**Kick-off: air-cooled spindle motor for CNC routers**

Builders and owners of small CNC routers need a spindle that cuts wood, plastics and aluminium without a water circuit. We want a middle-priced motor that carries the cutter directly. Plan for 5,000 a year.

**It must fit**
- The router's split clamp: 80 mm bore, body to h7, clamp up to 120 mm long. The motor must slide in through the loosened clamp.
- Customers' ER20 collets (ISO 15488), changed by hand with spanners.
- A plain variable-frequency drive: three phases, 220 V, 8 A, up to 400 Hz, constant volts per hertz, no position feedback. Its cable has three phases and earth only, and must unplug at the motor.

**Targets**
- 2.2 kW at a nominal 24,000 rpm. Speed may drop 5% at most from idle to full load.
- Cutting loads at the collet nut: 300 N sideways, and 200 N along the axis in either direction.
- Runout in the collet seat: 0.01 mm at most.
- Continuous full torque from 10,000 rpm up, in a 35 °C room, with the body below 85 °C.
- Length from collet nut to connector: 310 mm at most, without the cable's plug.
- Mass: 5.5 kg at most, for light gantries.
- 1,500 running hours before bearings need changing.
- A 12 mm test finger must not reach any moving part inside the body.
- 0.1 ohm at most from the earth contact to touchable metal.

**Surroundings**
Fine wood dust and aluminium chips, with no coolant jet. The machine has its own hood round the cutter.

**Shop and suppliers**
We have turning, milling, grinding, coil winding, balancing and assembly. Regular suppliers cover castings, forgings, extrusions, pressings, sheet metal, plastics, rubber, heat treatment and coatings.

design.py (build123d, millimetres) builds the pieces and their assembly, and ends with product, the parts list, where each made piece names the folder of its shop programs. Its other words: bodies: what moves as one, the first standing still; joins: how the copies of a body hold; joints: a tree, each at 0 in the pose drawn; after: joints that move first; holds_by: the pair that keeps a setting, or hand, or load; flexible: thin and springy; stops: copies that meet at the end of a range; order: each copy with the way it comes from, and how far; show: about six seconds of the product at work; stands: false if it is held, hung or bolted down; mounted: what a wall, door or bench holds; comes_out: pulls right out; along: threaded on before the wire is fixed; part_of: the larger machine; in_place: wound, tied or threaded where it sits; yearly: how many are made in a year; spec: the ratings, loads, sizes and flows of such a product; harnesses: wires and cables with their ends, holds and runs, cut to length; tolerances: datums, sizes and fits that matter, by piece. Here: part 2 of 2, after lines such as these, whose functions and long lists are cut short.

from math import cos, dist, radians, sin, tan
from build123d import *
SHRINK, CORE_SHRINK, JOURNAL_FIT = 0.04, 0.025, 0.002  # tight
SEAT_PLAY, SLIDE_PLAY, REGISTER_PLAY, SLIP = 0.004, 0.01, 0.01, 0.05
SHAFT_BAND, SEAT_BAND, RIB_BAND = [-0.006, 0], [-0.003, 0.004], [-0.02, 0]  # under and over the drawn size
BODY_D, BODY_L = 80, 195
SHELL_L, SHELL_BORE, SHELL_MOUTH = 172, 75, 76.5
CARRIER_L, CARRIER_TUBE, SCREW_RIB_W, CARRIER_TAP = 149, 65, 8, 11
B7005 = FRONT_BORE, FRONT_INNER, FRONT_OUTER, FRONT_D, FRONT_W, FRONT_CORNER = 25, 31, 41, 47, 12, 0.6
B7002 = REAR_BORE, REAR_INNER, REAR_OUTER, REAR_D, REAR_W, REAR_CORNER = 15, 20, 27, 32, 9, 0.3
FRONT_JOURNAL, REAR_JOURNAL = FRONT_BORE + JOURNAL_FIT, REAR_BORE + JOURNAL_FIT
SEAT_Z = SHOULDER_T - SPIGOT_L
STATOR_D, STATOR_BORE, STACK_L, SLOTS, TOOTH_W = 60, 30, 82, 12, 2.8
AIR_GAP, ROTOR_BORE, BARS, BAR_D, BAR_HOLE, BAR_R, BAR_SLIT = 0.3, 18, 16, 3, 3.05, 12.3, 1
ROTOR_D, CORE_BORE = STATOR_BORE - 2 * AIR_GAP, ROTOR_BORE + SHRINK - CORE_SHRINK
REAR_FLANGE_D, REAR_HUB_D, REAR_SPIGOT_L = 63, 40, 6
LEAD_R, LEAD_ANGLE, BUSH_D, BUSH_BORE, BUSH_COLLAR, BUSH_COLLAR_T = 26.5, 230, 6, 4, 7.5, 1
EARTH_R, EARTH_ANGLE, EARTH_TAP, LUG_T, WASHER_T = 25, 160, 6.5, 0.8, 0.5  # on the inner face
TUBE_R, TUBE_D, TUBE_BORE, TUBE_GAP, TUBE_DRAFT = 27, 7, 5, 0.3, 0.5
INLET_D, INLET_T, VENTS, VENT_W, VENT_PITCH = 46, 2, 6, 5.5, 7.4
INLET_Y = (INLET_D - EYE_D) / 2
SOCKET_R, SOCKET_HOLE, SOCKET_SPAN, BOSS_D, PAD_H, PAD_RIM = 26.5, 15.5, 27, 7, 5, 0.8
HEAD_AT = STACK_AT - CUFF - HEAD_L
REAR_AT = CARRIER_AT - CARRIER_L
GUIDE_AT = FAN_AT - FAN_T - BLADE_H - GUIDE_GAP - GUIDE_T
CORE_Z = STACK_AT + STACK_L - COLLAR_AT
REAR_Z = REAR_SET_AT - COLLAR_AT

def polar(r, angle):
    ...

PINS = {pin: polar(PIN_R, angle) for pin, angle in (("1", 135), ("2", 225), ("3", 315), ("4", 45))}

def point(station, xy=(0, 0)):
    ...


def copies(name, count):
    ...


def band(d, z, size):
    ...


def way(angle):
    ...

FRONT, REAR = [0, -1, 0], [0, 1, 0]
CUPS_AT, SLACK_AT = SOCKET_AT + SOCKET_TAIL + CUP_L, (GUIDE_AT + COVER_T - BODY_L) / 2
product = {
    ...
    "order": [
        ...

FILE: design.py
        {"put": copies("Cover screw", 4), "from": REAR, "travel": 60},
        {"put": ["Socket-1"], "from": REAR, "travel": 15},  # soldered and sleeved outside the cover
        {"put": copies("Socket screw", 2), "from": REAR, "travel": 25},
        {"put": ["@chuck"], "from": FRONT, "travel": 25},
    ],
    "harnesses": [{
        "name": "Motor leads", "after": "@rear housing",  # switch, fuses and overload trip are in the drive
        "ends": {
            "coil": {"on": "Winding-1", "by": "lead", "at": point(HEAD_AT, polar(24, LEAD_ANGLE)), "out": REAR, "row": way(LEAD_ANGLE + 90), "pitch": 1.8},
            "earth": {"on": "Earth screw-1", "after": "Earth screw-1", "by": "ring M4", "at": point(REAR_AT + REAR_SPIGOT_L, polar(EARTH_R, EARTH_ANGLE)),
                      "out": way(EARTH_ANGLE + 105), "row": FRONT},
            "socket": {"on": "Socket-1", "by": "solder", "at": point(CUPS_AT, (0, -SOCKET_R)), "out": FRONT,
                       "pins": {pin: point(CUPS_AT, (x, y - SOCKET_R)) for pin, (x, y) in PINS.items()}}},
        "holds": {"bush": {"by": "Lead bush-1", "at": point(REAR_AT, polar(LEAD_R, LEAD_ANGLE)), "along": REAR}},
        "runs": [["coil", 17, "bush"], ["earth", 26, "bush"],
                 ["bush", 100, point(GUIDE_AT, polar(TUBE_R, LEAD_ANGLE)), point(SLACK_AT, polar(21, 270)), point(SLACK_AT, polar(24, 315)),
                  point(SLACK_AT, polar(32, 305)), "socket"]],
        "wires": [*[[net, f"coil.{pin}", f"socket.{pin}", f"0.75 mm2 PTFE {colour}", 8] for net, pin, colour in (("U", 1, "brown"), ("V", 2, "black"), ("W", 3, "grey"))],
                  ["PE", "earth.1", "socket.4", "0.75 mm2 PTFE green-yellow"]]}],
    "show": [
        {"move": {"nut": 1080}, "seconds": 1.2},
        {"move": {"nut": 0}, "seconds": 1.2},
        {"move": {"spin": 2160}, "seconds": 3.6, "steady": True},
    ],
    "tolerances": {  # bearings are picked by their marked bore, to sit 0 to 0.003 tight on the journals
        "Shaft": {"features": [band(FRONT_JOURNAL, FRONT_W, SHAFT_BAND), band(REAR_JOURNAL, REAR_Z - REAR_W, SHAFT_BAND),
                               band(ROTOR_BORE + SHRINK, CORE_Z - STACK_L / 2, SHAFT_BAND)]},
        "Rotor core": {"features": [band(CORE_BORE, STACK_L / 2, "H5")]},
        "Front housing": {"features": [band(FRONT_D + SEAT_PLAY, SEAT_Z + FRONT_W, SEAT_BAND)]},
        "Rear housing": {"features": [band(REAR_D + SLIDE_PLAY, 0, SEAT_BAND)]},
        "Carrier": {"features": [band(SHELL_BORE + SHRINK, -CARRIER_L / 2, RIB_BAND)]},
        "Shell": {"features": [band(SHELL_BORE, -SHELL_L / 2, "H6"), band(BODY_D, -SHELL_L / 2, "h7")]}},
    "stands": False, "mounted": ["Shell-1"], "part_of": "CNC router",
    "spec": {"volts": 220, "watts": 2200, "size": [BODY_D, None, BODY_D], "grams": 4700,
             "loads": [{"on": "Collet nut-1", "newtons": 300, "way": [1, 0, 0]}, {"on": "Collet nut-1", "newtons": 200, "way": REAR},
                       {"joint": "spin", "newton_metres": 0.88}],
             "flows": [{"of": "air", "bar": 0.008, "in": point(1 - BODY_L, (0, INLET_Y - VENT_PITCH / 2)), "out": point(-4, polar(35.5, 45)), "bore": 3}],
             "mates": [["Shaft-1", "ER20 chuck"], ["Collet-1", "ER20 collet"], ["Collet nut-1", "ER20 nut"],
                       ["Shaft-1", "shaft seat 7005"], ["Front housing-1", "housing seat 7005"], ["Shaft-1", "shaft seat 7002"], ["Rear housing-1", "housing seat 7002"]]},
}
